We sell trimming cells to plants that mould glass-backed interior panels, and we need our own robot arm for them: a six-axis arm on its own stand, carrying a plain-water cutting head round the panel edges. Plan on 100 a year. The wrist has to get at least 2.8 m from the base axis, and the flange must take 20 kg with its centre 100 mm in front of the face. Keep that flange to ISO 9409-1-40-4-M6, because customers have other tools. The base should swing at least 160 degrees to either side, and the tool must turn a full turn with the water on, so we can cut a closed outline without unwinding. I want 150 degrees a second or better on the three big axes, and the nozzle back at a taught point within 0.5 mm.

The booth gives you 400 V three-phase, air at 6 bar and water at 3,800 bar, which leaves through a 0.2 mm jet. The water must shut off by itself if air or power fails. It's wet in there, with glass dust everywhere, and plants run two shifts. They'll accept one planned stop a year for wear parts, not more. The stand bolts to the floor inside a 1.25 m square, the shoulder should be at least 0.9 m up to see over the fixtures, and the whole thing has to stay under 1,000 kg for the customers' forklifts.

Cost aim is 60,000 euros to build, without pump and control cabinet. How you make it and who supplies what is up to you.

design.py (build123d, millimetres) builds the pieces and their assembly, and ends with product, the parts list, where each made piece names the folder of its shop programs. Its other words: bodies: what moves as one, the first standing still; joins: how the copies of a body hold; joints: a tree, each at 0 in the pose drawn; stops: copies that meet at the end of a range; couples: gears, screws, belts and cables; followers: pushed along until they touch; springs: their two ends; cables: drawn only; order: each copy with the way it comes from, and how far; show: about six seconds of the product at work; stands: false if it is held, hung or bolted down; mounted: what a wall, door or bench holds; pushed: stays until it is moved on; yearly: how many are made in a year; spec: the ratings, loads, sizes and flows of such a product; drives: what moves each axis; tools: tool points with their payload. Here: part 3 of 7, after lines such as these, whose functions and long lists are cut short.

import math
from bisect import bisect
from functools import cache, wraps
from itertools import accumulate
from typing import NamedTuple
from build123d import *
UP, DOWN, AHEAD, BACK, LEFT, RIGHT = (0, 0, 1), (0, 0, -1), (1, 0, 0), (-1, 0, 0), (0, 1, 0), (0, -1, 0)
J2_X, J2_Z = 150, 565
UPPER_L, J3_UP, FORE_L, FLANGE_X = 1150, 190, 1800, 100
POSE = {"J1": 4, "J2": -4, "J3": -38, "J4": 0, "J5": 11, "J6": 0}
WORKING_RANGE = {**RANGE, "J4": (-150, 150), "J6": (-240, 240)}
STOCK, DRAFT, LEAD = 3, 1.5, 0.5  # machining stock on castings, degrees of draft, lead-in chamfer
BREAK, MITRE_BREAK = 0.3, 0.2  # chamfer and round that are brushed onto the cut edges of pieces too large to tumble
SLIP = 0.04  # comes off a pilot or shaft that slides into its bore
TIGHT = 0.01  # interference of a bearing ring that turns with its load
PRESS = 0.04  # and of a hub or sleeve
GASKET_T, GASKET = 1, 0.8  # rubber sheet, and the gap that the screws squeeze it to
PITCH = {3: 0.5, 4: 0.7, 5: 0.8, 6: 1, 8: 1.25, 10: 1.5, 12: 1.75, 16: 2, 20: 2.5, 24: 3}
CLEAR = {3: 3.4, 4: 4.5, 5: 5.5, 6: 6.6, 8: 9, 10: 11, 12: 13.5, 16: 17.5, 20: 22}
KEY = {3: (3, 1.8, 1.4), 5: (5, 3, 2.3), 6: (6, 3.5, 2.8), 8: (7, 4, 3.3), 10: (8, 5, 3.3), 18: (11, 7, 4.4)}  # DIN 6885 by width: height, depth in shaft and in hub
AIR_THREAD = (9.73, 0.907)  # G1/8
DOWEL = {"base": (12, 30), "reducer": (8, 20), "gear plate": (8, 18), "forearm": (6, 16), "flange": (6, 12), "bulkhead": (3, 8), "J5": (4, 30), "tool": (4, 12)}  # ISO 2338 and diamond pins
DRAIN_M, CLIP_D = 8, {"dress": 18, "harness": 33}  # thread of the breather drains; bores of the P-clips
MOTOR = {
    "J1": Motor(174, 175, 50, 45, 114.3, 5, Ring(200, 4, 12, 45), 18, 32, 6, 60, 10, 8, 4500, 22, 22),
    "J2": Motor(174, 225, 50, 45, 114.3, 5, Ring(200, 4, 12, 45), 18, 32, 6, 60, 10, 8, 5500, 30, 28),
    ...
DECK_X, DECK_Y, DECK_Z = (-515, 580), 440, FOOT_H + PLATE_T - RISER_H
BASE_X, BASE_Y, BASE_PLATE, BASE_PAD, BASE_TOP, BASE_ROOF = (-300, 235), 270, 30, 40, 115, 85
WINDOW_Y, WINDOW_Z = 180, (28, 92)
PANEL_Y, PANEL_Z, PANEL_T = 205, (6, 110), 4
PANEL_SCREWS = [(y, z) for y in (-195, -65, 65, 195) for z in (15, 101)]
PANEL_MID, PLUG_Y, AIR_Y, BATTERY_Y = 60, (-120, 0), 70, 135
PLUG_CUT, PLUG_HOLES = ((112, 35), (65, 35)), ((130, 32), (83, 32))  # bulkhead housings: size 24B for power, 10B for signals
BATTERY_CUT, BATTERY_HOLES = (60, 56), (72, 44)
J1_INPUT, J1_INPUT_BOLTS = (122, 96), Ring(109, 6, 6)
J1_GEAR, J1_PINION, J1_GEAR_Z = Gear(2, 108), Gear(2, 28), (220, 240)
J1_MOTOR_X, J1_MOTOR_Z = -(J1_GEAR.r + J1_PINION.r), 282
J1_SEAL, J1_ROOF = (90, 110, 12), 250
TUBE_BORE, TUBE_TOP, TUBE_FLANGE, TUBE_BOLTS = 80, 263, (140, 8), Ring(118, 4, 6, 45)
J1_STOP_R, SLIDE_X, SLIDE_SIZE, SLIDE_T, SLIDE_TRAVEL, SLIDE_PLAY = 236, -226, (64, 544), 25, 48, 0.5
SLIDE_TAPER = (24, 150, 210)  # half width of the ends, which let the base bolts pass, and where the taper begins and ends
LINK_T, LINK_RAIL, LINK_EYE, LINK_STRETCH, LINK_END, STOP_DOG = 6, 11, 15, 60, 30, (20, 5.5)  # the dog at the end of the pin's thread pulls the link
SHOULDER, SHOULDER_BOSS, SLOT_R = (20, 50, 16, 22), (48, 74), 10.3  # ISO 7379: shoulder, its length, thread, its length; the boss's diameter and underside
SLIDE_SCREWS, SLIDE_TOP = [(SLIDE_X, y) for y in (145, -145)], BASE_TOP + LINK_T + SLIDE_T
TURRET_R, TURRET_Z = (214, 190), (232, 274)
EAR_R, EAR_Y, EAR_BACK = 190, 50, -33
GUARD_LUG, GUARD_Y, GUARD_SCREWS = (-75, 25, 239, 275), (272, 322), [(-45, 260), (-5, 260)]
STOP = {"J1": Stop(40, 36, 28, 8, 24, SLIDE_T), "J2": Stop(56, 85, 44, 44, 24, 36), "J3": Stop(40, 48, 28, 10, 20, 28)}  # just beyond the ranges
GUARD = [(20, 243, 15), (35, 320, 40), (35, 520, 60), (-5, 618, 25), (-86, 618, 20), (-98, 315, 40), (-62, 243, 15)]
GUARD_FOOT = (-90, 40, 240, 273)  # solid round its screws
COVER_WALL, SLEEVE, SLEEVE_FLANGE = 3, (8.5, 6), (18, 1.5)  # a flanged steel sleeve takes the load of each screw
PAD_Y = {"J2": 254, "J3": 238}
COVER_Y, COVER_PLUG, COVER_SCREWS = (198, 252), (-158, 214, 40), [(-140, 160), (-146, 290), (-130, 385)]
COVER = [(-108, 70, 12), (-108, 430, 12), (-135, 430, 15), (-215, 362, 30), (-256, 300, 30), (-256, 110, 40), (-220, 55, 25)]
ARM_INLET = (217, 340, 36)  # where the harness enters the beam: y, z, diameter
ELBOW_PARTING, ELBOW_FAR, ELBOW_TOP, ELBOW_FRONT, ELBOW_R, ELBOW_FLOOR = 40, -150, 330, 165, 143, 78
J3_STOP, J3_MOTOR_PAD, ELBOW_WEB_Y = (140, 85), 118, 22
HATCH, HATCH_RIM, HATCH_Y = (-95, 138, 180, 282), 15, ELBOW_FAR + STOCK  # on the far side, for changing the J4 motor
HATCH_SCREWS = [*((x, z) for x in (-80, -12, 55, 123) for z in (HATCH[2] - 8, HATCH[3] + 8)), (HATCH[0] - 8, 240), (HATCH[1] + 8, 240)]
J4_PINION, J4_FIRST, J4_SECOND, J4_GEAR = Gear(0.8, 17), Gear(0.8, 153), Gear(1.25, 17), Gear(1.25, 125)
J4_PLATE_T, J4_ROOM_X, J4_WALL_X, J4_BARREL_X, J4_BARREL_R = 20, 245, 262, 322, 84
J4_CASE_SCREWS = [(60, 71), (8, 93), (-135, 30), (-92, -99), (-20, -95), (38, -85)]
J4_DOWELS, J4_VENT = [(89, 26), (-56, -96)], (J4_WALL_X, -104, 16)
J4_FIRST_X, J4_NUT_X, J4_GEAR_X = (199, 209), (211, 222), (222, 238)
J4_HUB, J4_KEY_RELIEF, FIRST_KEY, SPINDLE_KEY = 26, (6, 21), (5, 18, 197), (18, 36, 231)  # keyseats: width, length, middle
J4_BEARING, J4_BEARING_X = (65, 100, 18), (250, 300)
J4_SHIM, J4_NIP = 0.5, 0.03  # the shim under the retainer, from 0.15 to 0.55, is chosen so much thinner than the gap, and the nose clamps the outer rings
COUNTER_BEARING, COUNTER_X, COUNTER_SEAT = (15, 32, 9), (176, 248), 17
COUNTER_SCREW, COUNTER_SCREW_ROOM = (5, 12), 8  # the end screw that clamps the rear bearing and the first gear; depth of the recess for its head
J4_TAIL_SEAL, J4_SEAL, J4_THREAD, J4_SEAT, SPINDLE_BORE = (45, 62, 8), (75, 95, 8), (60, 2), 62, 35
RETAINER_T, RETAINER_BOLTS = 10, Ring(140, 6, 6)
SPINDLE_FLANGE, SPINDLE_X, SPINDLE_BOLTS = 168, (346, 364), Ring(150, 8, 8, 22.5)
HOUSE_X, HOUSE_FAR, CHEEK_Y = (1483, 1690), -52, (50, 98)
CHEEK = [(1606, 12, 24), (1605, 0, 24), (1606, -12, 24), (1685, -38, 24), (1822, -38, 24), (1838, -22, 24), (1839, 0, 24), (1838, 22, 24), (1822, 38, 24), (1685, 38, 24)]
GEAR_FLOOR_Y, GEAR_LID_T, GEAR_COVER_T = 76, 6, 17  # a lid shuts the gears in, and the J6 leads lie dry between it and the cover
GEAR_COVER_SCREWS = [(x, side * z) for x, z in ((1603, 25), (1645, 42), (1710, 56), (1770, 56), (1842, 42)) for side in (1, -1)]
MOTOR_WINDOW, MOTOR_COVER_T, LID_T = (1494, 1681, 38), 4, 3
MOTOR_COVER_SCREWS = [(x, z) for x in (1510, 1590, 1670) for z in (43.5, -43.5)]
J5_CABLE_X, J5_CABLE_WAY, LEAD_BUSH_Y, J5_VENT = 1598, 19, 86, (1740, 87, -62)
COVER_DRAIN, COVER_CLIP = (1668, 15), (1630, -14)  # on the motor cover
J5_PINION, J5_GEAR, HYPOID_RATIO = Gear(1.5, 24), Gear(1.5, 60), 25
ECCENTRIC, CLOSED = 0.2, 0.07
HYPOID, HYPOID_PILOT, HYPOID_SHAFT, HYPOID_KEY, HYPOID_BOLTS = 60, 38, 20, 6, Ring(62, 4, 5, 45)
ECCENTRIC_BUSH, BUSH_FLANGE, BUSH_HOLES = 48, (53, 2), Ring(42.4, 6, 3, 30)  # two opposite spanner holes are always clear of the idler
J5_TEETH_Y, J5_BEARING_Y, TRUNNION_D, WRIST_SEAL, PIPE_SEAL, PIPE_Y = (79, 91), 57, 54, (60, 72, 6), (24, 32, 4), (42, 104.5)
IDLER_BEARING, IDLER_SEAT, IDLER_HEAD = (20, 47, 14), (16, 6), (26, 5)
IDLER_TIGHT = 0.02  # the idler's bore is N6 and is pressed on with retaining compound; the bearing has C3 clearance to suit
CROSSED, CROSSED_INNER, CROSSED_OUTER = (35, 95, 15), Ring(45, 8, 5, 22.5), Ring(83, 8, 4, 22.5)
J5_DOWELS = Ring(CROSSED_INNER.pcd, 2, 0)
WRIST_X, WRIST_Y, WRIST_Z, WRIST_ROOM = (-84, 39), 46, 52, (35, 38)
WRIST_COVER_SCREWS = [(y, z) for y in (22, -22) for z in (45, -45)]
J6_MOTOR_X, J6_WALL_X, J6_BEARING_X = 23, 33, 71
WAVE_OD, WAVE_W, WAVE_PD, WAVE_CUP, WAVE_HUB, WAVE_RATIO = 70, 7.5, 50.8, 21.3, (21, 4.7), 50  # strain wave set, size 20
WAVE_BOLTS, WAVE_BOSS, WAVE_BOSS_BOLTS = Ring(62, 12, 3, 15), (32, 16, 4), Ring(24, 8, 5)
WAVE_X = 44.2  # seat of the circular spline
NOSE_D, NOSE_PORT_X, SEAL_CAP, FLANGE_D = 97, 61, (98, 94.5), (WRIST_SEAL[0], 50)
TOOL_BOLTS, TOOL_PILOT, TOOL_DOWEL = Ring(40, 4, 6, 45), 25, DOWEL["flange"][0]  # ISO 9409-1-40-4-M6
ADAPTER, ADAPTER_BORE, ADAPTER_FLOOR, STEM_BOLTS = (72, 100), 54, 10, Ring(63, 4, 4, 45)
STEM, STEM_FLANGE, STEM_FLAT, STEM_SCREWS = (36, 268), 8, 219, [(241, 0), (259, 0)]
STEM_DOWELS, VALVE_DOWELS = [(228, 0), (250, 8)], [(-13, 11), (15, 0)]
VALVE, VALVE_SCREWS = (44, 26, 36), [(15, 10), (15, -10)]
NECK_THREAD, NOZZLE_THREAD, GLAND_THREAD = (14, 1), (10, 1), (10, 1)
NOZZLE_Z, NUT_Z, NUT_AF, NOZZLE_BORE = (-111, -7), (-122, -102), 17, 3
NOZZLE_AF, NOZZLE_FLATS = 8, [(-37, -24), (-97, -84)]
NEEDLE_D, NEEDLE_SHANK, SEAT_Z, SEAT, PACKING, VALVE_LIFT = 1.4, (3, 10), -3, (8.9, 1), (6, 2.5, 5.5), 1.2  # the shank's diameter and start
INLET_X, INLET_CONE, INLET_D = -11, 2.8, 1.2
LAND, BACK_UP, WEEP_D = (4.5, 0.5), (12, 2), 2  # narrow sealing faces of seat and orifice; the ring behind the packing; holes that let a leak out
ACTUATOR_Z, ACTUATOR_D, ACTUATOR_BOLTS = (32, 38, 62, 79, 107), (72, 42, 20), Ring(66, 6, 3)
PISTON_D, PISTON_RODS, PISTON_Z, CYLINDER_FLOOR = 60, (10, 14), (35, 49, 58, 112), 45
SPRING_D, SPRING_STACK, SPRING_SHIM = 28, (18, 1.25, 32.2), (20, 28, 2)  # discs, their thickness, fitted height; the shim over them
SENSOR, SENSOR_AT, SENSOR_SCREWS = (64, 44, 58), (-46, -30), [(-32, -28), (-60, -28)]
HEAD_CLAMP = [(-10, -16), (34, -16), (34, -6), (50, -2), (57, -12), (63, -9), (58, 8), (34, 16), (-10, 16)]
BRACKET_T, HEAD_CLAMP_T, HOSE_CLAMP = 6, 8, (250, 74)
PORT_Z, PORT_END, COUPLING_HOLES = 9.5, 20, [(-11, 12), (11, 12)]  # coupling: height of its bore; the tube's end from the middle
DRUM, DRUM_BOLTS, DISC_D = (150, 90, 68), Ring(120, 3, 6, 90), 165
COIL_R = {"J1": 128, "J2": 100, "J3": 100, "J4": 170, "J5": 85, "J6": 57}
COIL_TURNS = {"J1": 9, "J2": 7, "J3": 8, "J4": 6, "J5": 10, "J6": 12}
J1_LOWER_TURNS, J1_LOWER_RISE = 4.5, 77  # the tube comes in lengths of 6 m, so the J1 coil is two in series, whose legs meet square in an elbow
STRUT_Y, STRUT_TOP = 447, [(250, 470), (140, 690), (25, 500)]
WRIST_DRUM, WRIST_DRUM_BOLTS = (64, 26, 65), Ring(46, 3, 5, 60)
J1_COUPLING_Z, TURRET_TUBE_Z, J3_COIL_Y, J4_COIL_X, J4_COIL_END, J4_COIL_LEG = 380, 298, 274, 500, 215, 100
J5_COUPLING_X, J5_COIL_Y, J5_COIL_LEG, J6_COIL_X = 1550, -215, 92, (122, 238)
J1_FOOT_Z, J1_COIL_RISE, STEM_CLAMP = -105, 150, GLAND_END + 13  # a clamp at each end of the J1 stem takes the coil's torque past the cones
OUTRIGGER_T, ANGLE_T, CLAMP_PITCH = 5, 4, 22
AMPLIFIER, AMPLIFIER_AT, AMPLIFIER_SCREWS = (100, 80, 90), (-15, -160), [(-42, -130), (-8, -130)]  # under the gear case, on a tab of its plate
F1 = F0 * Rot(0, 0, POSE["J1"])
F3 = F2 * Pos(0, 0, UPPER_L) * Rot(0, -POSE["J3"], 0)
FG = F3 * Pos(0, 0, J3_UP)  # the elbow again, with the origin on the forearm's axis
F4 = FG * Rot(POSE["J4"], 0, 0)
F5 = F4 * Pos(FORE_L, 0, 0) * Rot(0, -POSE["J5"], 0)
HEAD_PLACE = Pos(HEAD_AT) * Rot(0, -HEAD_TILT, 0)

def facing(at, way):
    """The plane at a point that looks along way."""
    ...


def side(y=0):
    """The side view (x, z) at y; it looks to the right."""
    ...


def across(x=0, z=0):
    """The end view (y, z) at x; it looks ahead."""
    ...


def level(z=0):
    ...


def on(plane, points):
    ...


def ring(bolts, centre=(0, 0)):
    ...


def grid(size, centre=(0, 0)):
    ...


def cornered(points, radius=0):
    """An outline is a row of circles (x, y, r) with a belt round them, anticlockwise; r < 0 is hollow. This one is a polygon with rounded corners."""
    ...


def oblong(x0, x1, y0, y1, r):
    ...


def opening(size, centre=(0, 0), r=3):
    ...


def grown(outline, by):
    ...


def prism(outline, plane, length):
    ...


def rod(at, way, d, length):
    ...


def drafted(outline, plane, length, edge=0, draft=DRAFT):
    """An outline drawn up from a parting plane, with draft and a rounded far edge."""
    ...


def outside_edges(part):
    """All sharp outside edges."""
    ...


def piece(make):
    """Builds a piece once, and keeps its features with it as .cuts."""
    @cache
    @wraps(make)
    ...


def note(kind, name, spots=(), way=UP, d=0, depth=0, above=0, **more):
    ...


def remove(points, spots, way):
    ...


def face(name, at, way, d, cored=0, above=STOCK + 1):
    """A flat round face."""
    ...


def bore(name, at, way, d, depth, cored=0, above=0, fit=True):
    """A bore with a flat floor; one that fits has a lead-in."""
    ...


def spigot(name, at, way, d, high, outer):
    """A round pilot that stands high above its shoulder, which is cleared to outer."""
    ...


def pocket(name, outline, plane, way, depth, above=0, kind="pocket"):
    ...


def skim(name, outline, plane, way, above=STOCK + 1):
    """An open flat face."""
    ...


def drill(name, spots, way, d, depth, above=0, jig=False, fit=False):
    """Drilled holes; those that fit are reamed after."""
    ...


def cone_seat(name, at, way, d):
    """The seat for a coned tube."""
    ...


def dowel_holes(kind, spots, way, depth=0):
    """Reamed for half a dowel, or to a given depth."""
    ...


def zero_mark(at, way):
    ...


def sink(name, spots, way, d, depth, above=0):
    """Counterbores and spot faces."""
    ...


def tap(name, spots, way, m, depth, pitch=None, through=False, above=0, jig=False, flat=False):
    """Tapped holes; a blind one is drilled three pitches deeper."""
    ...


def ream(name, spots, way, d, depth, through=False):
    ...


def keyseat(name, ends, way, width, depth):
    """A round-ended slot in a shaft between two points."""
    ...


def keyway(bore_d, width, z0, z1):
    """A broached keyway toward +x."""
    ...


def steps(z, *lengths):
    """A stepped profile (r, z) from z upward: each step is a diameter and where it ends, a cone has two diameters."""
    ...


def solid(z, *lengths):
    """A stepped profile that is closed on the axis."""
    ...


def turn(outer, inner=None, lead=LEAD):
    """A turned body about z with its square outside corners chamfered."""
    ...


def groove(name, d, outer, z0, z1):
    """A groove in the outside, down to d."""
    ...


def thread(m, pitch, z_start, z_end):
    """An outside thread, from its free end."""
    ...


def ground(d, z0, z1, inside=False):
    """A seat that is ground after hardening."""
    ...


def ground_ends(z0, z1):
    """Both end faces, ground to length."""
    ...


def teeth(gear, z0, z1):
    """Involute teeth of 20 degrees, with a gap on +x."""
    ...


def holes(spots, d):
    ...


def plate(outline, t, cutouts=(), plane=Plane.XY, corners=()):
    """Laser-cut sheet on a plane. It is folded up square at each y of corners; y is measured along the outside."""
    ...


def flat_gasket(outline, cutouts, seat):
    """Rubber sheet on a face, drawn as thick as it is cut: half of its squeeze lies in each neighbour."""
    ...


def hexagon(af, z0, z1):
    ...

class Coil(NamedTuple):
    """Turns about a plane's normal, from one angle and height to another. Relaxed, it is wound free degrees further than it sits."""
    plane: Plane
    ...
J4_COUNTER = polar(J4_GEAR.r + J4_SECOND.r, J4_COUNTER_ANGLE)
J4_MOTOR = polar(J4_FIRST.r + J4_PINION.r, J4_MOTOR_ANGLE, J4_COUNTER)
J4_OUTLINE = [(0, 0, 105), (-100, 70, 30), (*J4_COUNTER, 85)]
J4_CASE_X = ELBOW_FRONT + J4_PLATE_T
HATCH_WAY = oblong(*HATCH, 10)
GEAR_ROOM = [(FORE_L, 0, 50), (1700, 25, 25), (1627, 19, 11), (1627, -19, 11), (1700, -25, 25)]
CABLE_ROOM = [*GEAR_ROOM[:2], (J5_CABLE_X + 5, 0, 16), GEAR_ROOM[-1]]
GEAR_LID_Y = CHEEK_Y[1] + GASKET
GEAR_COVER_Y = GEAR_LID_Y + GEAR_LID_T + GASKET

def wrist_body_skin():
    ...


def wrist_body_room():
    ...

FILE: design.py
@piece
def make_wrist_body():
    (back, front), motor, boss = WRIST_X, MOTOR["J6"], J5_BEARING_Y + 5
    whole = oblong(back - 8, front + 8, -WRIST_Z - 3, WRIST_Z + 3, 0)
    ends = oblong(-WRIST_Y - 8, WRIST_Y + 8, -WRIST_Z - 3, WRIST_Z + 3, 0)
    with BuildPart() as wrist:
        add(wrist_body_skin())
        add(wrist_body_room(), mode=Mode.SUBTRACT)
        skim("drum face", whole, side(-WRIST_Y), RIGHT, 5)
        tap("drum screws", on(side(-WRIST_Y), ring(WRIST_DRUM_BOLTS)), RIGHT, 5, WRIST_Y - WRIST_ROOM[0], through=True)
        face("trunnion end", (0, boss, 0), LEFT, TRUNNION_D + 12, 0, 5)
        spigot("bearing pilot", (0, J5_BEARING_Y, 0), LEFT, CROSSED[0] - SLIP / 2, 5, TRUNNION_D + 12)
        spigot("sleeve seat", (0, WRIST_Y, 0), LEFT, TRUNNION_D + PRESS, J5_BEARING_Y - WRIST_Y, 216)
        bore("cable pipe seat", (0, boss, 0), LEFT, PIPE_SEAL[0], boss - PIPE_Y[0])
        drill("cable way", [(0, PIPE_Y[0], 0)], LEFT, J5_CABLE_WAY + 1, PIPE_Y[0] - WRIST_ROOM[0] + 1)
        tap("J5 gear screws", on(side(J5_BEARING_Y), ring(CROSSED_INNER)), LEFT, CROSSED_INNER.m, 13)
        dowel_holes("J5", on(side(J5_BEARING_Y), ring(J5_DOWELS)), LEFT, 8)
        zero_mark((0, 30, WRIST_Z), UP)
        zero_mark((25, 0, WRIST_Z), UP)
        skim("front face", ends, across(front), AHEAD, 5)
        bore("circular spline pilot", (front, 0, 0), AHEAD, WAVE_OD, front - J6_WALL_X)
        drill("motor shaft way", [(J6_WALL_X, 0, 0)], AHEAD, 24, J6_WALL_X - J6_MOTOR_X + STOCK + 1)
        sink("motor screw seats", on(across(J6_WALL_X), ring(motor.bolts)), AHEAD, 8, 4.5)
        drill("motor screws", on(across(J6_WALL_X - 4.5), ring(motor.bolts)), AHEAD, CLEAR[4], J6_WALL_X - J6_MOTOR_X)
        tap("nose screws", on(across(front), ring(CROSSED_OUTER)), AHEAD, 4, 11)
        skim("back face", ends, across(back), BACK, 5)
        pocket("motor face", opening((motor.frame + 6, motor.frame + 6), r=12), across(J6_MOTOR_X), BACK, 0, STOCK + 1)
        bore("motor pilot", (J6_MOTOR_X, 0, 0), BACK, motor.pilot, motor.spigot + 0.5, 20)
        tap("cover screws", on(across(back), WRIST_COVER_SCREWS), BACK, 4, 9)
    return wrist.part


# Grease inlets: frame, place, the way they point
GREASE = {"J1": (F1, (-10, -134, TURRET_Z[1] - 2), UP), "J2": (F1, (J2_X - 123, EAR_BACK, J2_Z - 40), RIGHT), "J3": (F3, (0, ELBOW_WEB_Y, -90), RIGHT),
          "J4": (FG, (J4_WALL_X, -115, -55), AHEAD), "J5": (F4, (*J5_VENT[:2], -J5_VENT[2]), UP), "J6": (F5, (NOSE_PORT_X, 0, NOSE_D / 2), UP)}


# ================================================================ Panels and covers

PANEL_X = BASE_X[0] - GASKET - PANEL_T
PANEL = oblong(-PANEL_Y, PANEL_Y, *PANEL_Z, 6)
HOUSING_SCREWS, BATTERY_SCREWS = [p for y, size in zip(PLUG_Y, PLUG_HOLES) for p in grid(size, (y, PANEL_MID))], grid(BATTERY_HOLES, (BATTERY_Y, PANEL_MID))


@piece
def make_connector_panel():
    windows = [*(opening(size, (y, PANEL_MID)) for y, size in zip(PLUG_Y, PLUG_CUT)), opening(BATTERY_CUT, (BATTERY_Y, PANEL_MID)), *holes([(AIR_Y, PANEL_MID)], 16.2)]
    with BuildPart() as panel:
        plate(PANEL, PANEL_T, windows + holes(PANEL_SCREWS, CLEAR[6]), across(PANEL_X))
        chamfer(panel.faces().sort_by(Axis.X)[0].outer_wire().edges(), BREAK)
        tap("housing screws", on(across(PANEL_X), HOUSING_SCREWS + BATTERY_SCREWS), BACK, 4, PANEL_T, through=True, jig=True)
    return panel.part


@piece
def make_panel_gasket():
    with BuildPart() as gasket:
        flat_gasket(PANEL, [oblong(-WINDOW_Y, WINDOW_Y, *WINDOW_Z, 8), *holes(PANEL_SCREWS, CLEAR[6])], across(BASE_X[0] - GASKET))
    return gasket.part


def hood(outline, span, screws, stays):
    """A printed shell that is open to the right, with a well for each screw; stays tie the wells to its wall."""
    y0, y1 = span
    inside = drafted(grown(cornered(outline), -COVER_WALL), side(y0), y0 - y1 + COVER_WALL, 4)
    add(drafted(cornered(outline), side(y0), y0 - y1, 7))
    add(inside - [prism(oblong(*stay, 0), side(y1), y1 - y0 + 1) for stay in stays], mode=Mode.SUBTRACT)
    add([rod(at, LEFT, SLEEVE_FLANGE[0] + 2 * COVER_WALL, y1 - y0 - 1) for at in on(side(y0), screws)])
    remove(solid(-1, (SLEEVE[0] + 0.5, SLEEVE[1]), (SLEEVE_FLANGE[0] + 0.6, y1 - y0 + 1)), on(side(y0), screws), LEFT)


@piece
def make_cable_guard():
    with BuildPart() as guard:
        hood(GUARD, GUARD_Y, GUARD_SCREWS, [GUARD_FOOT])
    return guard.part


@piece
def make_cable_cover():
    with BuildPart() as cover:
        hood(COVER, COVER_Y, COVER_SCREWS, [(x, COVER[0][0], z - COVER_WALL, z + COVER_WALL) for x, z in COVER_SCREWS])
        add(rod((COVER_PLUG[0], COVER_Y[1] - 10, COVER_PLUG[1]), LEFT, COVER_PLUG[2] - 6, 11), mode=Mode.SUBTRACT)
        add(prism(oblong(-207, -168, COVER_Y[0] - 20, COVER_Y[1] - 12, 15), level(45), 35), mode=Mode.SUBTRACT)  # harness inlet
        add(prism(oblong(COVER_Y[0] - 20, ARM_INLET[0] + 19, ARM_INLET[1] - 19, ARM_INLET[1] + 19, 16), across(-115), 10), mode=Mode.SUBTRACT)  # and outlet
    return cover.part


@piece
def make_gear_cover_gasket():
    with BuildPart() as gasket:
        flat_gasket(CHEEK, [CABLE_ROOM, *holes(GEAR_COVER_SCREWS, CLEAR[4])], side(GEAR_COVER_Y))
    return gasket.part


@piece
def make_gear_lid_gasket():
    with BuildPart() as gasket:
        flat_gasket(CHEEK, [GEAR_ROOM, *holes([(J5_CABLE_X, 0)], J5_CABLE_WAY), *holes(GEAR_COVER_SCREWS, CLEAR[4])], side(GEAR_LID_Y))
    return gasket.part


MOTOR_COVER_Y = HOUSE_FAR - GASKET
MOTOR_COVER = (HOUSE_X[0] + 4, HOUSE_X[1] - 2, -49, 49)


@piece
def make_motor_cover_gasket():
    x0, x1, z = MOTOR_WINDOW
    with BuildPart() as gasket:
        flat_gasket(oblong(*MOTOR_COVER, 6), [oblong(x0, x1, -z, z, 5), *holes(MOTOR_COVER_SCREWS, CLEAR[4])], side(HOUSE_FAR))
    return gasket.part


@piece
def make_motor_cover():
    """Cover of the J5 motor. Its tab is folded out and carries the coupling of the J5 coil."""
    x0, x1, low, high = MOTOR_COVER
    corner = COIL_R["J5"] + PORT_Z + MOTOR_COVER_T
    out = lambda y: corner + MOTOR_COVER_Y - y
    a, b, end = -J5_COUPLING_X - 28, -J5_COUPLING_X + 28, out(J5_COIL_Y - 14)
    outline = cornered([(-x1, low), (-x0, low), (-x0, high), (b, high), (b, end), (a, end), (a, high), (-x1, high)], 6)
    screws = [(-x, z) for x, z in MOTOR_COVER_SCREWS], [(-x, out(y)) for x, y, _ in on(COUPLING["J5 tab"], COUPLING_HOLES)]
    with BuildPart() as cover:
        plate(outline, MOTOR_COVER_T, holes(screws[0], CLEAR[4]) + holes(screws[1], CLEAR[5]), Plane((0, MOTOR_COVER_Y, 0), BACK, RIGHT), [corner])
        tap("drain", on(side(MOTOR_COVER_Y - MOTOR_COVER_T), [COVER_DRAIN]), RIGHT, DRAIN_M, MOTOR_COVER_T, through=True, jig=True)
        tap("clip screw", on(side(MOTOR_COVER_Y - MOTOR_COVER_T), [COVER_CLIP]), RIGHT, 5, MOTOR_COVER_T, through=True, jig=True)
    return cover.part


WRIST_COVER, WRIST_COVER_X = oblong(1 - WRIST_Y, WRIST_Y - 1, 1 - WRIST_Z, WRIST_Z - 1, 11), WRIST_X[0] - GASKET - LID_T


@piece
def make_wrist_cover_gasket():
    y, z = WRIST_ROOM
    with BuildPart() as gasket:
        flat_gasket(WRIST_COVER, [oblong(-y, y, -z, z, 8), *holes(WRIST_COVER_SCREWS, CLEAR[4])], across(WRIST_X[0] - GASKET))
    return gasket.part


@piece
def make_wrist_cover():
    with BuildPart() as cover:
        plate(WRIST_COVER, LID_T, holes(WRIST_COVER_SCREWS, CLEAR[4]), across(WRIST_COVER_X))
    return cover.part


@piece
def make_hatch_gasket():
    with BuildPart() as gasket:
        flat_gasket(grown(HATCH_WAY, HATCH_RIM), [HATCH_WAY, *holes(HATCH_SCREWS, CLEAR[4])], side(HATCH_Y))
    return gasket.part


@piece
def make_hatch_cover():
    with BuildPart() as cover:
        plate(grown(HATCH_WAY, HATCH_RIM), LID_T, holes(HATCH_SCREWS, CLEAR[4]), side(HATCH_Y - GASKET))
    return cover.part


# ================================================================ Stops of J1, J2 and J3
# That of J1 is meant for an overrun at full speed, reach and load, after which its link is renewed. Those of J2 and J3 take the drive's peak torque
# and an overrun in jog; at speed these two axes are limited by the controller's safety-rated position and speed check.

STOP_LIP, STOP_GRIP = 3, 1  # the lip's height; how much the sleeve is stretched


@piece
def make_stop_pin(joint):
    """Its lip keeps the rubber sleeve on; a hook spanner in the collar tightens it."""
    stop = STOP[joint]
    relief, dog = 1.6 * PITCH[stop.m], [(STOP_DOG[0], -stop.thread)] if joint == "J1" else []
    with BuildPart() as pin:
        turn(steps(-stop.thread - STOP_DOG[1] * len(dog), *dog, (stop.m, 0), (stop.d, stop.collar), (stop.shank + STOP_LIP, stop.length)), lead=1)
        groove("seat of the sleeve", stop.shank, stop.shank + STOP_LIP, stop.collar, stop.length - STOP_LIP)
        groove("thread relief", stop.m - PITCH[stop.m] - 0.9, stop.m + 0.2, -relief, 0)
        thread(stop.m, PITCH[stop.m], -stop.thread, -relief)
        drill("spanner hole", [(stop.d / 2, 0, stop.collar / 2)], AHEAD, 5, 4, jig=True)
    return pin.part


def make_j1_stop_pin():
    return make_stop_pin("J1")


def make_j2_stop_pin():
    return make_stop_pin("J2")


def make_j3_stop_pin():
    return make_stop_pin("J3")


SLOT_REACH = SLIDE_TRAVEL + LINK_STRETCH + SHOULDER[0] / 2


def stop_slot(y0, y1):
    return oblong(SLIDE_X - SLOT_R, SLIDE_X + SLOT_R, y0, y1, SLOT_R - 0.8)


def stop_outline(quarter):
    """From a quarter of it, which runs from the middle to one end."""
    half = [*((x, -y) for x, y in quarter[::-1]), *quarter]
    return cornered([(SLIDE_X + way * x, way * y) for way in (1, -1) for x, y in half], 10)


@piece
def make_stop_slide():
    """Lies on its link under two shoulder screws; its slots leave room for the link's whole stretch."""
    narrow, start, end = SLIDE_TAPER
    with BuildPart() as slide:
        plate(stop_outline([(SLIDE_SIZE[0] / 2, start), (narrow, end), (narrow, SLIDE_SIZE[1] / 2)]), SLIDE_T, plane=level(SLIDE_TOP - SLIDE_T))
        for _, y in SLIDE_SCREWS:
            pocket("slot", stop_slot(y - SLOT_REACH, y + SLOT_REACH), level(SLIDE_TOP), UP, SLIDE_T + 0.5)
        chamfer(outside_edges(slide.part), BREAK)
        tap("stop pin", [(SLIDE_X, 0, SLIDE_TOP)], UP, STOP["J1"].m, SLIDE_T, through=True, jig=True)
    return slide.part


@piece
def make_stop_link():
    """Of soft-annealed sheet. Its eye goes with the pin, and whichever end trails is caught by its shoulder screw."""
    screw_y, wide, rail, eye = SLIDE_SCREWS[0][1], SLIDE_SIZE[0] / 2, SLOT_R + LINK_RAIL, SLOT_R + LINK_EYE
    inner, outer = screw_y - SLOT_REACH, screw_y + SLIDE_TRAVEL + SHOULDER[0] / 2
    outline = stop_outline([(wide, inner - 15), (rail, inner + 7), (rail, outer - 22), (eye, outer - 10), (eye, outer + LINK_END)])
    with BuildPart() as link:
        plate(outline, LINK_T, [stop_slot(inner, outer), stop_slot(-outer, -inner), *holes([(SLIDE_X, 0)], STOP_DOG[0] + 0.3)], level(BASE_TOP))
    return link.part


# ================================================================ J1 drive

@piece
def make_cable_tube():
    foot = BASE_ROOF - TUBE_FLANGE[1]
    with BuildPart() as sleeve:
        turn(steps(foot, (TUBE_FLANGE[0], BASE_ROOF), (J1_SEAL[0] - SLIP, TUBE_TOP)), steps(foot, (TUBE_BORE, TUBE_TOP)), 1.5)
        drill("screws", on(level(foot), ring(TUBE_BOLTS)), DOWN, CLEAR[6], TUBE_FLANGE[1] + 1, jig=True)
        ground(J1_SEAL[0] - SLIP, BASE_ROOF, TUBE_TOP)
    return sleeve.part


J1_GEAR_WEB = J1_GEAR_Z[1] - 7


@piece
def make_j1_centre_gear():
    (low, high), (pilot, way) = J1_GEAR_Z, J1_INPUT
    with BuildPart() as gear:
        turn(steps(low - 3, (pilot + 18, low), (J1_GEAR.tip, high)), steps(low - 3, (pilot, low), (way, J1_GEAR_WEB), (pilot + 50, high)))
        teeth(J1_GEAR, low, high)
        drill("screws", on(level(J1_GEAR_WEB), ring(J1_INPUT_BOLTS)), UP, CLEAR[6], J1_GEAR_WEB - low + 1, jig=True)
        ground(pilot, low - 3, low, inside=True)
    return gear.part


@piece
def make_j1_pinion():
    """In the frame of its motor."""
    motor, (end, start) = MOTOR["J1"], [J1_MOTOR_Z - z for z in J1_GEAR_Z]
    with BuildPart() as pinion:
        turn(steps(motor.shoulder, (48, start), (J1_PINION.tip, end)), steps(motor.shoulder, (motor.shaft, end)))
        teeth(J1_PINION, start, end)
        keyway(motor.shaft, motor.key, motor.shoulder, end)
        ground(motor.shaft, motor.shoulder, end, inside=True)
    return pinion.part


# ================================================================ J4 drive. Its turned pieces have z along the forearm

@piece
def make_j4_gear_plate():
    back, front, motor = across(ELBOW_FRONT), across(J4_CASE_X), MOTOR["J4"]
    ways = holes([(0, 0)], J4_TAIL_SEAL[0] + 4) + holes([J4_MOTOR], J4_HUB + 6)
    tab = [(-59, -114, -6), *((y, z, 11) for y, z in AMPLIFIER_SCREWS), (9, -111, -6)]
    with BuildPart() as gear_plate:
        plate([*J4_OUTLINE, *tab], J4_PLATE_T, ways, back)
        drill("case screws", on(front, J4_CASE_SCREWS), AHEAD, CLEAR[8], J4_PLATE_T + 1, jig=True)
        drill("amplifier screws", on(front, AMPLIFIER_SCREWS), AHEAD, CLEAR[4], J4_PLATE_T + 1, jig=True)
        bore("tail seal seat", (J4_CASE_X, 0, 0), AHEAD, J4_TAIL_SEAL[1], J4_TAIL_SEAL[2] + 0.5, J4_TAIL_SEAL[0])
        bore("countershaft bearing", (J4_CASE_X, *J4_COUNTER), AHEAD, COUNTER_BEARING[1], COUNTER_BEARING[2])
        bore("room for the end screw", (COUNTER_X[0], *J4_COUNTER), AHEAD, COUNTER_BEARING[1] - 6, COUNTER_SCREW_ROOM, fit=False)
        ream("dowels", on(front, J4_DOWELS), AHEAD, 8, J4_PLATE_T, through=True)
        bore("motor pilot", (ELBOW_FRONT, *J4_MOTOR), BACK, motor.pilot, motor.spigot + 0.5, J4_HUB)
        tap("motor screws", on(back, ring(motor.bolts, J4_MOTOR)), BACK, 6, 14)
    return gear_plate.part


@piece
def make_j4_pinion():
    """In the frame of its motor. It is keyed to the shaft, and a screw through its teeth draws it against the shoulder."""
    motor, (start, end) = MOTOR["J4"], [x - ELBOW_FRONT for x in J4_FIRST_X]
    socket = motor.reach + 1
    with BuildPart() as pinion:
        turn(steps(motor.shoulder, (J4_HUB, socket + 3), (J4_PINION.tip, end + 1)), steps(motor.shoulder, (motor.shaft, socket), (CLEAR[motor.end_screw], end + 1)), 0.3)
        groove("run-out for the hob", 11.5, J4_PINION.tip, socket + 3, start)
        teeth(J4_PINION, start, end + 1)
        drill("run-out for the keyway", [(J4_HUB / 2, 0, J4_KEY_RELIEF[1])], AHEAD, J4_KEY_RELIEF[0], (J4_HUB - motor.shaft) / 2 + 1, jig=True)
        keyway(motor.shaft, motor.key, motor.shoulder, J4_KEY_RELIEF[1])
        ground(motor.shaft, motor.shoulder, socket, inside=True)
    return pinion.part


@piece
def make_j4_first_gear():
    start, end = J4_FIRST_X
    with BuildPart() as gear:
        turn(steps(J4_CASE_X, (20.4, J4_CASE_X + 1), (30, start), (J4_FIRST.tip, end)), steps(J4_CASE_X, (COUNTER_SEAT, end)), 0.3)
        teeth(J4_FIRST, start, end)
        keyway(COUNTER_SEAT, FIRST_KEY[0], J4_CASE_X, end)
        ground(COUNTER_SEAT, J4_CASE_X, end, inside=True)
    return gear.part


def key_seat(key, d):
    width, length, middle = key
    keyseat("keyseat", [(d / 2, 0, middle + way * (length - width) / 2) for way in (-1, 1)], AHEAD, width, KEY[width][1])


@piece
def make_j4_countershaft():
    """The front bearing is pressed on at the bench. The rear one goes on inside the gear case, so it is pushed on by hand (j5) and clamped by the end screw."""
    (journal, _, wide), first, second, end = COUNTER_BEARING, COUNTER_X[0] + 0.5, COUNTER_X[1], J4_GEAR_X[1] + 2
    with BuildPart() as shaft:
        turn(steps(first, (journal, J4_CASE_X + 0.5), (COUNTER_SEAT - SLIP / 2, J4_FIRST_X[1]), (J4_SECOND.tip, end), (18, second), (journal + TIGHT, second + wide)), lead=0.3)
        tap("end screw", [(0, 0, first)], DOWN, *COUNTER_SCREW)
        teeth(J4_SECOND, J4_FIRST_X[1], end)
        key_seat(FIRST_KEY, COUNTER_SEAT)
        ground(journal, first, J4_CASE_X + 0.5)
        ground(journal + TIGHT, second, second + wide)
    return shaft.part


@piece
def make_j4_gear():
    (start, end), hub = J4_GEAR_X, J4_BEARING_X[0]
    with BuildPart() as gear:
        turn(steps(start, (J4_GEAR.tip, end), (84, hub - 1), (76, hub)), steps(start, (J4_SEAT, hub)))
        teeth(J4_GEAR, start, end)
        keyway(J4_SEAT, SPINDLE_KEY[0], start, hub)
        ground(J4_SEAT, start, hub, inside=True)
    return gear.part


J4_SHOULDER_X = J4_BEARING_X[1] + J4_BEARING[2]


@piece
def make_j4_spindle():
    tail, (start, nut), seat = ELBOW_FRONT + 5, J4_NUT_X, J4_NUT_X[1] + 3
    with BuildPart() as spindle:
        turn(steps(tail, (J4_TAIL_SEAL[0], start - 1), (J4_THREAD[0], seat), (J4_SEAT + PRESS, J4_BEARING_X[0] + 1), (J4_BEARING[0] + TIGHT, J4_SHOULDER_X),
                   (J4_SEAL[0], SPINDLE_X[0]), (SPINDLE_FLANGE - SLIP, SPINDLE_X[1])), steps(tail, (SPINDLE_BORE, SPINDLE_X[1])), 1)
        groove("thread relief", J4_THREAD[0] - 3, J4_THREAD[0] + 0.2, nut, seat)
        thread(*J4_THREAD, start - 1, nut)
        key_seat(SPINDLE_KEY, J4_SEAT)
        tap("forearm screws", on(level(SPINDLE_X[1]), ring(SPINDLE_BOLTS)), UP, 8, SPINDLE_X[1] - SPINDLE_X[0], through=True, jig=True)
        dowel_holes("forearm", on(level(SPINDLE_X[1]), ring(SPINDLE_BOLTS.dowel)), UP)
        ground(J4_TAIL_SEAL[0], tail, start - 1)
        ground(J4_SEAT + PRESS, seat, J4_BEARING_X[0] + 1)
        ground(J4_BEARING[0] + TIGHT, J4_BEARING_X[0] + 1, J4_SHOULDER_X)
        ground(J4_SEAL[0], J4_SHOULDER_X, SPINDLE_X[0])
        ground(SPINDLE_FLANGE - SLIP, *SPINDLE_X)
    return spindle.part


@piece
def make_j4_spacer(inside, outside):
    """The inner and the outer one are ground together, one inside the other, to the same length within 0.003, and stay a pair."""
    start, end = J4_BEARING_X[0] + J4_BEARING[2], J4_BEARING_X[1]
    with BuildPart() as spacer:
        turn(steps(start, (outside, end)), steps(start, (inside, end)))
        ground_ends(start, end)
    return spacer.part


def make_j4_inner_spacer():
    return make_j4_spacer(J4_BEARING[0] + 0.1, 75)


def make_j4_outer_spacer():
    return make_j4_spacer(90, J4_BEARING[1] - 0.1)


RETAINER_X, RETAINER_D = J4_BARREL_X + RETAINER_T, 2 * J4_BARREL_R - 6


@piece
def make_j4_retainer():
    """Its nose clamps the bearings' outer rings before its flange seats on the shim."""
    nose = J4_SHOULDER_X - J4_NIP
    with BuildPart() as retainer:
        turn(steps(nose, (J4_BEARING[1] - SLIP, J4_BARREL_X + J4_SHIM), (RETAINER_D, RETAINER_X)), steps(nose, (90, RETAINER_X - J4_SEAL[2] - 0.5), (J4_SEAL[1], RETAINER_X)))
        drill("screws", on(level(RETAINER_X), ring(RETAINER_BOLTS)), UP, CLEAR[6], RETAINER_T + 1, jig=True)
    return retainer.part


@piece
def make_j4_shim():
    with BuildPart() as shim:
        plate([(0, 0, RETAINER_D / 2)], J4_SHIM, holes([(0, 0)], J4_BEARING[1] + 1) + holes(ring(RETAINER_BOLTS), CLEAR[6]), across(J4_BARREL_X))
    return shim.part


# ================================================================ J5 drive. Its turned pieces have z across the forearm

J5_HUB_Y, J5_GEAR_WEB = CHEEK_Y[0] + 8, J5_TEETH_Y[1] - 5


@piece
def make_j5_pinion():
    """It slides onto the gearbox's keyed shaft (H7 on h6) with retaining compound, and the end screw clamps it against the shoulder."""
    start, end = J5_TEETH_Y
    with BuildPart() as pinion:
        turn(steps(J5_HUB_Y, (32, start), (J5_PINION.tip, end)), steps(J5_HUB_Y, (HYPOID_SHAFT, end)))
        teeth(J5_PINION, start, end)
        keyway(HYPOID_SHAFT, HYPOID_KEY, J5_HUB_Y, end)
        ground(HYPOID_SHAFT, J5_HUB_Y, end, inside=True)
    return pinion.part


@piece
def make_eccentric_bush():
    """About its outside. With the gears in mesh a pin spanner turns it from the gear room; then the gearbox's screws are tightened from the other side."""
    start, (flange, thick), end = CHEEK_Y[0], BUSH_FLANGE, GEAR_FLOOR_Y
    with BuildPart() as bush:
        turn(steps(start, (flange, start + thick), (ECCENTRIC_BUSH - SLIP / 2, end)), steps(start, (HYPOID_PILOT - 2, end)))
        bore("gearbox pilot", (0, -ECCENTRIC, start), DOWN, HYPOID_PILOT, 7, HYPOID_PILOT - 3)
        drill("spanner holes", on(level(end), ring(BUSH_HOLES)), UP, BUSH_HOLES.m, 5, jig=True)
    return bush.part


IDLER_Y, IDLER_SCREW_Y = J5_TEETH_Y[1] - IDLER_BEARING[2], J5_TEETH_Y[1] - 2.5


@piece
def make_j5_idler():
    (start, end), seat = J5_TEETH_Y, IDLER_BEARING[1] - IDLER_TIGHT
    with BuildPart() as idler:
        turn(steps(IDLER_Y, (seat + 10, start), (J5_GEAR.tip, end + 1.5)), steps(IDLER_Y, (seat, end), (seat - 4, end + 1.5)))
        teeth(J5_GEAR, start, end + 1.5)
        ground(seat, IDLER_Y, end, inside=True)
    return idler.part


@piece
def make_idler_pin():
    """Its head clamps the bearing's inner ring; a pin spanner turns it while its screw is slack."""
    start, head = GEAR_FLOOR_Y - IDLER_SEAT[1] + 0.5, J5_TEETH_Y[1]
    top = head + IDLER_HEAD[1]
    with BuildPart() as pin:
        turn(steps(start, (IDLER_BEARING[0], head), (IDLER_HEAD[0], top)), steps(start, (7, IDLER_SCREW_Y), (11, top)), 0.3)
        spigot("eccentric", (0, ECCENTRIC, GEAR_FLOOR_Y + 0.5), DOWN, IDLER_SEAT[0] - SLIP / 2, IDLER_SEAT[1], IDLER_BEARING[0] + 4)
        drill("spanner holes", [(x, 0, top) for x in (9, -9)], UP, 3, 3, jig=True)
    return pin.part


@piece
def make_j5_gear():
    (start, end), hub = J5_TEETH_Y, J5_BEARING_Y + CROSSED[2]
    with BuildPart() as gear:
        turn(steps(hub - 5, (CROSSED[0] - SLIP / 2, hub), (58, start), (J5_GEAR.tip, end)), steps(hub - 5, (PIPE_SEAL[0] + 1, J5_GEAR_WEB), (56, end)))
        teeth(J5_GEAR, start, end)
        drill("screws", on(level(J5_GEAR_WEB), ring(CROSSED_INNER)), UP, CLEAR[CROSSED_INNER.m], J5_GEAR_WEB - hub + 1, jig=True)
        dowel_holes("J5", on(level(hub), ring(J5_DOWELS)), DOWN, 8)
        ground(CROSSED[0] - SLIP / 2, hub - 5, hub)
    return gear.part


@piece
def make_ground_sleeve(inside, outside, span, pressed_on=False):
    """A hard land for a shaft seal."""
    with BuildPart() as sleeve:
        turn(steps(span[0], (outside, span[1])), steps(span[0], (inside, span[1])))
        ground(outside, *span)
        if pressed_on:
            ground(inside, *span, inside=True)
    return sleeve.part


def make_wear_sleeve():
    return make_ground_sleeve(TRUNNION_D, WRIST_SEAL[0], (WRIST_Y, J5_BEARING_Y - 0.5), True)


def make_cable_pipe():
    """Takes the J6 leads through the gear room."""
    return make_ground_sleeve(J5_CABLE_WAY, PIPE_SEAL[0] + PRESS, PIPE_Y)


# ================================================================ J6. Its turned pieces have z along the tool axis

J6_OUT_X, CUP_X = J6_BEARING_X + CROSSED[2], WAVE_X + WAVE_CUP


@piece
def make_wrist_nose():
    start, end = WRIST_X[1], J6_BEARING_X + 4
    with BuildPart() as nose:
        turn(steps(start, (NOSE_D, end)), steps(start, (WAVE_OD, WAVE_X), (WAVE_PD + 3, CUP_X), (CROSSED[1] - 23, J6_BEARING_X), (CROSSED[1], end)), 0.3)
        drill("nose screws", on(level(J6_BEARING_X), ring(CROSSED_OUTER)), UP, CLEAR[4], J6_BEARING_X - start + 1, jig=True)
        tap("circular spline screws", on(level(WAVE_X), ring(WAVE_BOLTS)), DOWN, 3, 10, jig=True)
        for way in (LEFT, RIGHT):
            tap("grease inlet and vent", [(0, way[1] * NOSE_D / 2, NOSE_PORT_X)], way, 6, (NOSE_D - WAVE_PD) / 2 - 1, through=True, jig=True)
    return nose.part


@piece
def make_seal_cap():
    """Clamps the bearing's outer ring, keeps the spray off it and holds the flange's seal."""
    (d, end), start = SEAL_CAP, J6_BEARING_X + 4.2
    with BuildPart() as cap:
        turn(steps(start, (d, end)), steps(start, (CROSSED[1] + SLIP, J6_OUT_X), (WRIST_SEAL[1] - 4, end - WRIST_SEAL[2] - 0.5), (WRIST_SEAL[1], end)), 0.4)
        drill("nose screws", on(level(end), ring(CROSSED_OUTER)), UP, CLEAR[4], end - J6_OUT_X + 0.2, jig=True)
    return cap.part

@piece
def make_tool_flange():
    with BuildPart() as flange:
        turn(steps(CUP_X - 3, (WAVE_BOSS[1] - SLIP / 2, CUP_X), (WAVE_BOSS[0], J6_BEARING_X), (CROSSED[0] - SLIP / 2, J6_OUT_X), (FLANGE_D[0], FLANGE_X - 4), (FLANGE_D[1], FLANGE_X)),
             [(0, CUP_X - 3), (0, FLANGE_X - 6), *steps(FLANGE_X - 6, (TOOL_PILOT, FLANGE_X))])
        tap("flexspline screws", on(level(CUP_X), ring(WAVE_BOSS_BOLTS)), DOWN, WAVE_BOSS_BOLTS.m, 9.5, jig=True)
        tap("bearing screws", on(level(J6_OUT_X), ring(CROSSED_INNER)), DOWN, CROSSED_INNER.m, 6.5, jig=True)
        tap("tool screws", on(level(FLANGE_X), ring(TOOL_BOLTS)), UP, 6, 9, jig=True)  # ISO 9409-1-40-4-M6
        drill("tool dowel", [(TOOL_BOLTS.pcd / 2, 0, FLANGE_X)], UP, TOOL_DOWEL, 7, jig=True, fit=True)
        ground(FLANGE_D[0], J6_OUT_X, FLANGE_X - 4)
    return flange.part


# ================================================================ Tool

TOOL_SIDE = -VALVE[1] / 2  # the face on which the bracket lies


def from_head(x, z):
    """A point of the head's side view in the tool's."""
    place = (HEAD_PLACE * Pos(x, 0, z)).position
    return place.X, place.Z


@piece
def make_tool_adapter():
    d, length = ADAPTER
    with BuildPart() as adapter:
        turn(steps(-4, (TOOL_PILOT - SLIP, 0), (d, length)), [(0, -4), (0, ADAPTER_FLOOR), *steps(ADAPTER_FLOOR, (ADAPTER_BORE, length))])
        drill("flange screws", on(level(), ring(TOOL_BOLTS)), DOWN, CLEAR[6], ADAPTER_FLOOR + 1, jig=True)  # ISO 9409-1-40-4-M6
        drill("dowel", [(TOOL_BOLTS.pcd / 2, 0, 0)], DOWN, TOOL_DOWEL, 7, jig=True, fit=True)
        tap("stem screws", on(level(length), ring(STEM_BOLTS)), UP, 4, 10, jig=True)
        dowel_holes("tool", on(level(length), ring(STEM_BOLTS.dowel)), UP)
        zero_mark((0, d / 2, ADAPTER_FLOOR / 2), LEFT)
    return adapter.part


@piece
def make_tool_stem():
    (d, start), (slim, end), flat = ADAPTER, STEM, facing((TOOL_SIDE, 0, 0), BACK)
    with BuildPart() as stem:
        turn(steps(start - 4, (ADAPTER_BORE - SLIP, start), (d, start + STEM_FLANGE), (slim, end)))
        drill("screws", on(level(start), ring(STEM_BOLTS)), DOWN, CLEAR[4], STEM_FLANGE + 1, jig=True)
        pocket("flat", oblong(-30, 30, -end - 12, -STEM_FLAT, 10), flat, BACK, 0, slim / 2 + TOOL_SIDE)
        tap("bracket screws", [(TOOL_SIDE, z, x) for x, z in STEM_SCREWS], BACK, 8, 16)
        dowel_holes("tool", on(level(start), ring(STEM_BOLTS.dowel)), DOWN, STEM_FLANGE + 1)
        ream("bracket dowels", [(TOOL_SIDE, z, x) for x, z in STEM_DOWELS], BACK, DOWEL["tool"][0], 7)
    return stem.part


HOSE_CLAMP_SCREWS = [(HOSE_CLAMP[0] + way * CLAMP_PITCH / 2, HOSE_CLAMP[1]) for way in (-1, 1)]
BRACKET_DOWELS = [*STEM_DOWELS, *(from_head(*p) for p in VALVE_DOWELS)]


@piece
def make_tool_bracket():
    (x, z), half, plane = HOSE_CLAMP, VALVE[2] / 2, side(TOOL_SIDE)
    head = [from_head(*p) for p in ((-72, -40), (-22, -40), (-14, -half), (VALVE[0] / 2, -half), (VALVE[0] / 2, half), (-40, half))]
    outline = cornered([(STEM_FLAT + 3, -14), *head, (x + 21, 0), (x + 17, 14), (x + 17, z + 10), (x - 17, z + 10), (x - 17, z - 8), (x - 7, z - 12), (x - 7, 22), (x - 19, 14), (STEM_FLAT + 3, 14)], 3)
    with BuildPart() as bracket:
        plate(outline, BRACKET_T, holes(STEM_SCREWS, CLEAR[8]), plane)
        drill("sensor screws", on(plane, [from_head(*p) for p in SENSOR_SCREWS]), LEFT, CLEAR[4], BRACKET_T + 1, jig=True)
        tap("valve and clamp screws", on(plane, [*(from_head(*p) for p in VALVE_SCREWS), *HOSE_CLAMP_SCREWS]), LEFT, 5, BRACKET_T, through=True, jig=True)
        dowel_holes("tool", on(plane, BRACKET_DOWELS), LEFT, BRACKET_T + 1)
    return bracket.part


@piece
def make_head_clamp():
    plane = side(HEAD_CLAMP_T - TOOL_SIDE)
    with BuildPart() as clamp:
        plate(cornered(HEAD_CLAMP, 2), HEAD_CLAMP_T, plane=plane)
        drill("screws", on(plane, VALVE_SCREWS), LEFT, CLEAR[5], HEAD_CLAMP_T + 1, jig=True)
    return clamp.part


@piece
def make_valve_body():
    x, y, z = (v / 2 for v in VALVE)
    with BuildPart() as body:
        Box(*VALVE)
        for name, at, way in (("top", (0, 0, z), UP), ("underside", (0, 0, -z), DOWN), ("back", (-x, 0, 0), BACK), ("front", (x, 0, 0), AHEAD)):
            skim(name, opening((VALVE[0] + 2, VALVE[1]) if way[2] else (VALVE[1], VALVE[2] + 2), r=0), facing(at, way), way, 1)
        tap("actuator", [(0, 0, z)], UP, NECK_THREAD[0], z - PACKING[2] - 3, NECK_THREAD[1], flat=True)
        sink("packing", [(0, 0, PACKING[2])], UP, PACKING[0], PACKING[2] - PACKING[1])
        drill("chamber", [(0, 0, PACKING[1])], UP, 2.5, PACKING[1] - SEAT_Z + 1)
        tap("nozzle tube", [(0, 0, -z)], DOWN, NOZZLE_THREAD[0], z + SEAT_Z - 3, NOZZLE_THREAD[1], flat=True)
        tap("inlet gland", [(-x, 0, 0)], BACK, GLAND_THREAD[0], x + INLET_X - 3, GLAND_THREAD[1], flat=True)
        cone_seat("inlet seat", (INLET_X, 0, 0), BACK, INLET_CONE)
        drill("inlet", [(INLET_X, 0, 0)], BACK, INLET_D, -INLET_X - 0.5, jig=True)
        dowel_holes("tool", on(side(-y), VALVE_DOWELS), RIGHT)
        drill("clamp screws", on(side(y), VALVE_SCREWS), LEFT, CLEAR[5], 2 * y + 1, jig=True)
        drill("weep hole of the seat", [(x, 0, SEAT_Z - 2)], AHEAD, WEEP_D, x - 3.5, jig=True)
        drill("weep hole of the inlet", [(INLET_X - 1.5, 0, -z)], DOWN, WEEP_D, z - 3.5, jig=True)
    return body.part


@piece
def make_valve_seat():
    """The nozzle tube squeezes its two lands, which seal metal on metal."""
    low, (land, high) = NOZZLE_Z[1], LAND
    with BuildPart() as seat:
        turn(steps(low, (land, low + high), (SEAT[0], SEAT_Z - high), (land, SEAT_Z)), steps(low, (SEAT[1], SEAT_Z)), 0.1)
        ground_ends(low, SEAT_Z)
    return seat.part


@piece
def make_nozzle_tube():
    low, high = NOZZLE_Z
    with BuildPart() as nozzle:
        turn(steps(low, (NOZZLE_THREAD[0], high)), steps(low, (NOZZLE_BORE, high)), 0.7)
        thread(*NOZZLE_THREAD, high, high - 14)
        thread(*NOZZLE_THREAD, low, low + 12)
        for way in (LEFT, RIGHT):
            for span in NOZZLE_FLATS:
                pocket("spanner flat", oblong(-9, 9, *span, 4.5), side(way[1] * NOZZLE_AF / 2), way, 0, (NOZZLE_THREAD[0] - NOZZLE_AF) / 2)
    return nozzle.part


@piece
def make_nozzle_nut():
    low, high = NUT_Z
    with BuildPart() as nut:
        turn(steps(low, (8, 12, low + 1), (12, 15, low + 2.8), (15, NUT_AF - 0.5, low + 5), (NUT_AF - 0.5, NUT_AF + 3, low + 7), (NUT_AF + 3, high - 1.2), (NUT_AF + 3, NUT_AF - 1, high)), steps(low, (4, high)))
        note("hex", "bar", d=NUT_AF)
        add(hexagon(NUT_AF, low, high), mode=Mode.INTERSECT)
        tap("thread", [(0, 0, high)], UP, NOZZLE_THREAD[0], high - NOZZLE_Z[0] + 1, NOZZLE_THREAD[1], flat=True)
    return nut.part


BIG_RING_GROOVE, SMALL_RING_GROOVE = (PISTON_D - 4.8, 4), (PISTON_RODS[0] - 2.4, 2)  # diameter, width; for cords of 3 and 1.5
BIG_RING_Z, SMALL_RING_Z = ((ACTUATOR_Z[1] + CYLINDER_FLOOR) / 2, (PISTON_Z[1] + PISTON_Z[2]) / 2), PISTON_Z[0] + 4


def ring_groove(size, outer, z):
    groove("O-ring groove", size[0], outer, z - size[1] / 2, z + size[1] / 2)


@piece
def make_actuator_base():
    """Its neck is screwed down on the back-up ring; the shoulder stands clear of the valve body."""
    start, top, (m, pitch) = PACKING[2] + BACK_UP[1], VALVE[2] / 2 + 0.4, NECK_THREAD
    with BuildPart() as base:
        turn(steps(start, (m - 2, start + 1.5), (m, top), (ACTUATOR_D[2], ACTUATOR_Z[0]), (ACTUATOR_D[0], ACTUATOR_Z[1]), (PISTON_D - SLIP, CYLINDER_FLOOR)),
             steps(start, (NEEDLE_SHANK[0] + 0.5, PISTON_Z[0] - 2), (PISTON_RODS[0], CYLINDER_FLOOR)))
        groove("thread relief", m - 1.6, m + 0.2, top - 2, top)
        thread(m, pitch, start + 1.5, top - 2)
        ring_groove(BIG_RING_GROOVE, PISTON_D, BIG_RING_Z[0])
        drill("screws", on(level(ACTUATOR_Z[0]), ring(ACTUATOR_BOLTS)), DOWN, CLEAR[ACTUATOR_BOLTS.m], ACTUATOR_Z[1] - ACTUATOR_Z[0] + 1, jig=True)
        drill("weep hole", [(0, -ACTUATOR_D[2] / 2, top + 6)], RIGHT, WEEP_D, ACTUATOR_D[2] / 2 - 0.5, jig=True)
    return base.part


SPRING_TOP = PISTON_Z[2] + SPRING_STACK[2]


@piece
def make_actuator_bell():
    (_, low, wide, neck, top), (big, small, _) = ACTUATOR_Z, ACTUATOR_D
    with BuildPart() as bell:
        turn(steps(low, (big, wide), (big, small, neck), (small, top)), steps(low, (PISTON_D, PISTON_Z[2] + VALVE_LIFT), (SPRING_D + 1, SPRING_TOP + SPRING_SHIM[2]), (PISTON_RODS[1], top)), 1)
        tap("screws", on(level(low), ring(ACTUATOR_BOLTS)), DOWN, ACTUATOR_BOLTS.m, 8, jig=True)
        drill("vent", [(0, -small / 2, SPRING_TOP - 2)], RIGHT, 2, (small - SPRING_D) / 2 + 1, 2, jig=True)
    return bell.part


@piece
def make_piston():
    """Air comes down the hollow stem and lifts the piston, and with it the needle."""
    (foot, low, high, top), (thin, thick) = PISTON_Z, PISTON_RODS
    outlet = (CYLINDER_FLOOR + low) / 2
    with BuildPart() as piston:
        turn(steps(foot, (thin - 0.06, low), (PISTON_D - 0.1, high), (thick - 0.06, top)))
        ring_groove(BIG_RING_GROOVE, PISTON_D, BIG_RING_Z[1])
        ring_groove(SMALL_RING_GROOVE, thin, SMALL_RING_Z)
        tap("air fitting", [(0, 0, top)], UP, AIR_THREAD[0], 8, AIR_THREAD[1], jig=True)
        drill("air way", [(0, 0, top)], UP, 5, top - outlet + 1, jig=True)
        drill("air outlet", [(thin / 2, 0, outlet)], AHEAD, 3, thin + 1, jig=True)
        drill("needle seat", [(0, 0, foot)], DOWN, NEEDLE_SHANK[0], 7, jig=True, fit=True)
    return piston.part


# ================================================================ Plumbing: couplings, their brackets, drums, tubes and coils

def coupling(middle, along, out):
    """The mounting face of a coupling whose bore passes through middle."""
    return Plane(Vector(middle) - Vector(out) * PORT_Z, along, out)


def port(name, way=(1, 0, 0), beyond=0):
    """Where a tube ends in a coupling; way is in the coupling's own axes."""
    return tuple(COUPLING[name].from_local_coords(Vector(way) * (PORT_END + beyond) + Vector(0, 0, PORT_Z)))


DISC_Y = {joint: PAD_Y[joint] + BRACKET_T + count * DRUM[2] for joint, count in (("J2", 1), ("J3", 2))}  # inner face
J2_COIL_Y, J4_COIL_START = (STRUT_Y - PORT_Z, DISC_Y["J2"] + BRACKET_T + PORT_Z), (J3_COIL_Y, COIL_R["J3"] - J3_UP)
J4_COIL_ANGLE = math.degrees(math.atan2(*J4_COIL_START[::-1]) - math.acos(COIL_R["J4"] / math.hypot(*J4_COIL_START)))
COIL_ARM_Y = -WRIST_Y - WRIST_DRUM[2]
J5_END_Y = COIL_ARM_Y - BRACKET_T - PORT_Z
WOUND, TO_MIDDLE = {joint: 360 * turns for joint, turns in COIL_TURNS.items()}, {joint: sum(WORKING_RANGE[joint]) / 2 - POSE[joint] for joint in POSE}
J1_SPLICE = -90 - 360 * J1_LOWER_TURNS
COIL = {
    "J1 lower": Coil(level(DECK_Z + PORT_Z), COIL_R["J1"], -90, J1_SPLICE, J1_LOWER_RISE, TO_MIDDLE["J1"] / 2),
    "J1": Coil(level(DECK_Z + PORT_Z + J1_LOWER_RISE), COIL_R["J1"], J1_SPLICE - 90, POSE["J1"] - 90 - WOUND["J1"], J1_COIL_RISE - J1_LOWER_RISE, TO_MIDDLE["J1"] / 2),
    "J2": Coil(facing((J2_X, J2_COIL_Y[0], J2_Z), RIGHT), COIL_R["J2"], 180, 180 - POSE["J2"] - WOUND["J2"], J2_COIL_Y[0] - J2_COIL_Y[1], TO_MIDDLE["J2"]),
    "J3": Coil(facing((0, DISC_Y["J3"] - PORT_Z, UPPER_L), RIGHT), COIL_R["J3"], 180, 90 + POSE["J3"] - WOUND["J3"], DISC_Y["J3"] - PORT_Z - J3_COIL_Y, -TO_MIDDLE["J3"]),
    "J4": Coil(across(RETAINER_X - PORT_Z), COIL_R["J4"], J4_COIL_ANGLE, J4_COIL_END + POSE["J4"] - WOUND["J4"], J4_COIL_X - RETAINER_X + PORT_Z),
    "J5": Coil(facing((FORE_L, J5_COIL_Y, 0), RIGHT), COIL_R["J5"], -90, POSE["J5"] + WOUND["J5"], J5_COIL_Y - J5_END_Y, TO_MIDDLE["J5"]),
    "J6": Coil(across(J6_COIL_X[0]), COIL_R["J6"], 90, -45 - WOUND["J6"], J6_COIL_X[1] - J6_COIL_X[0]),
}
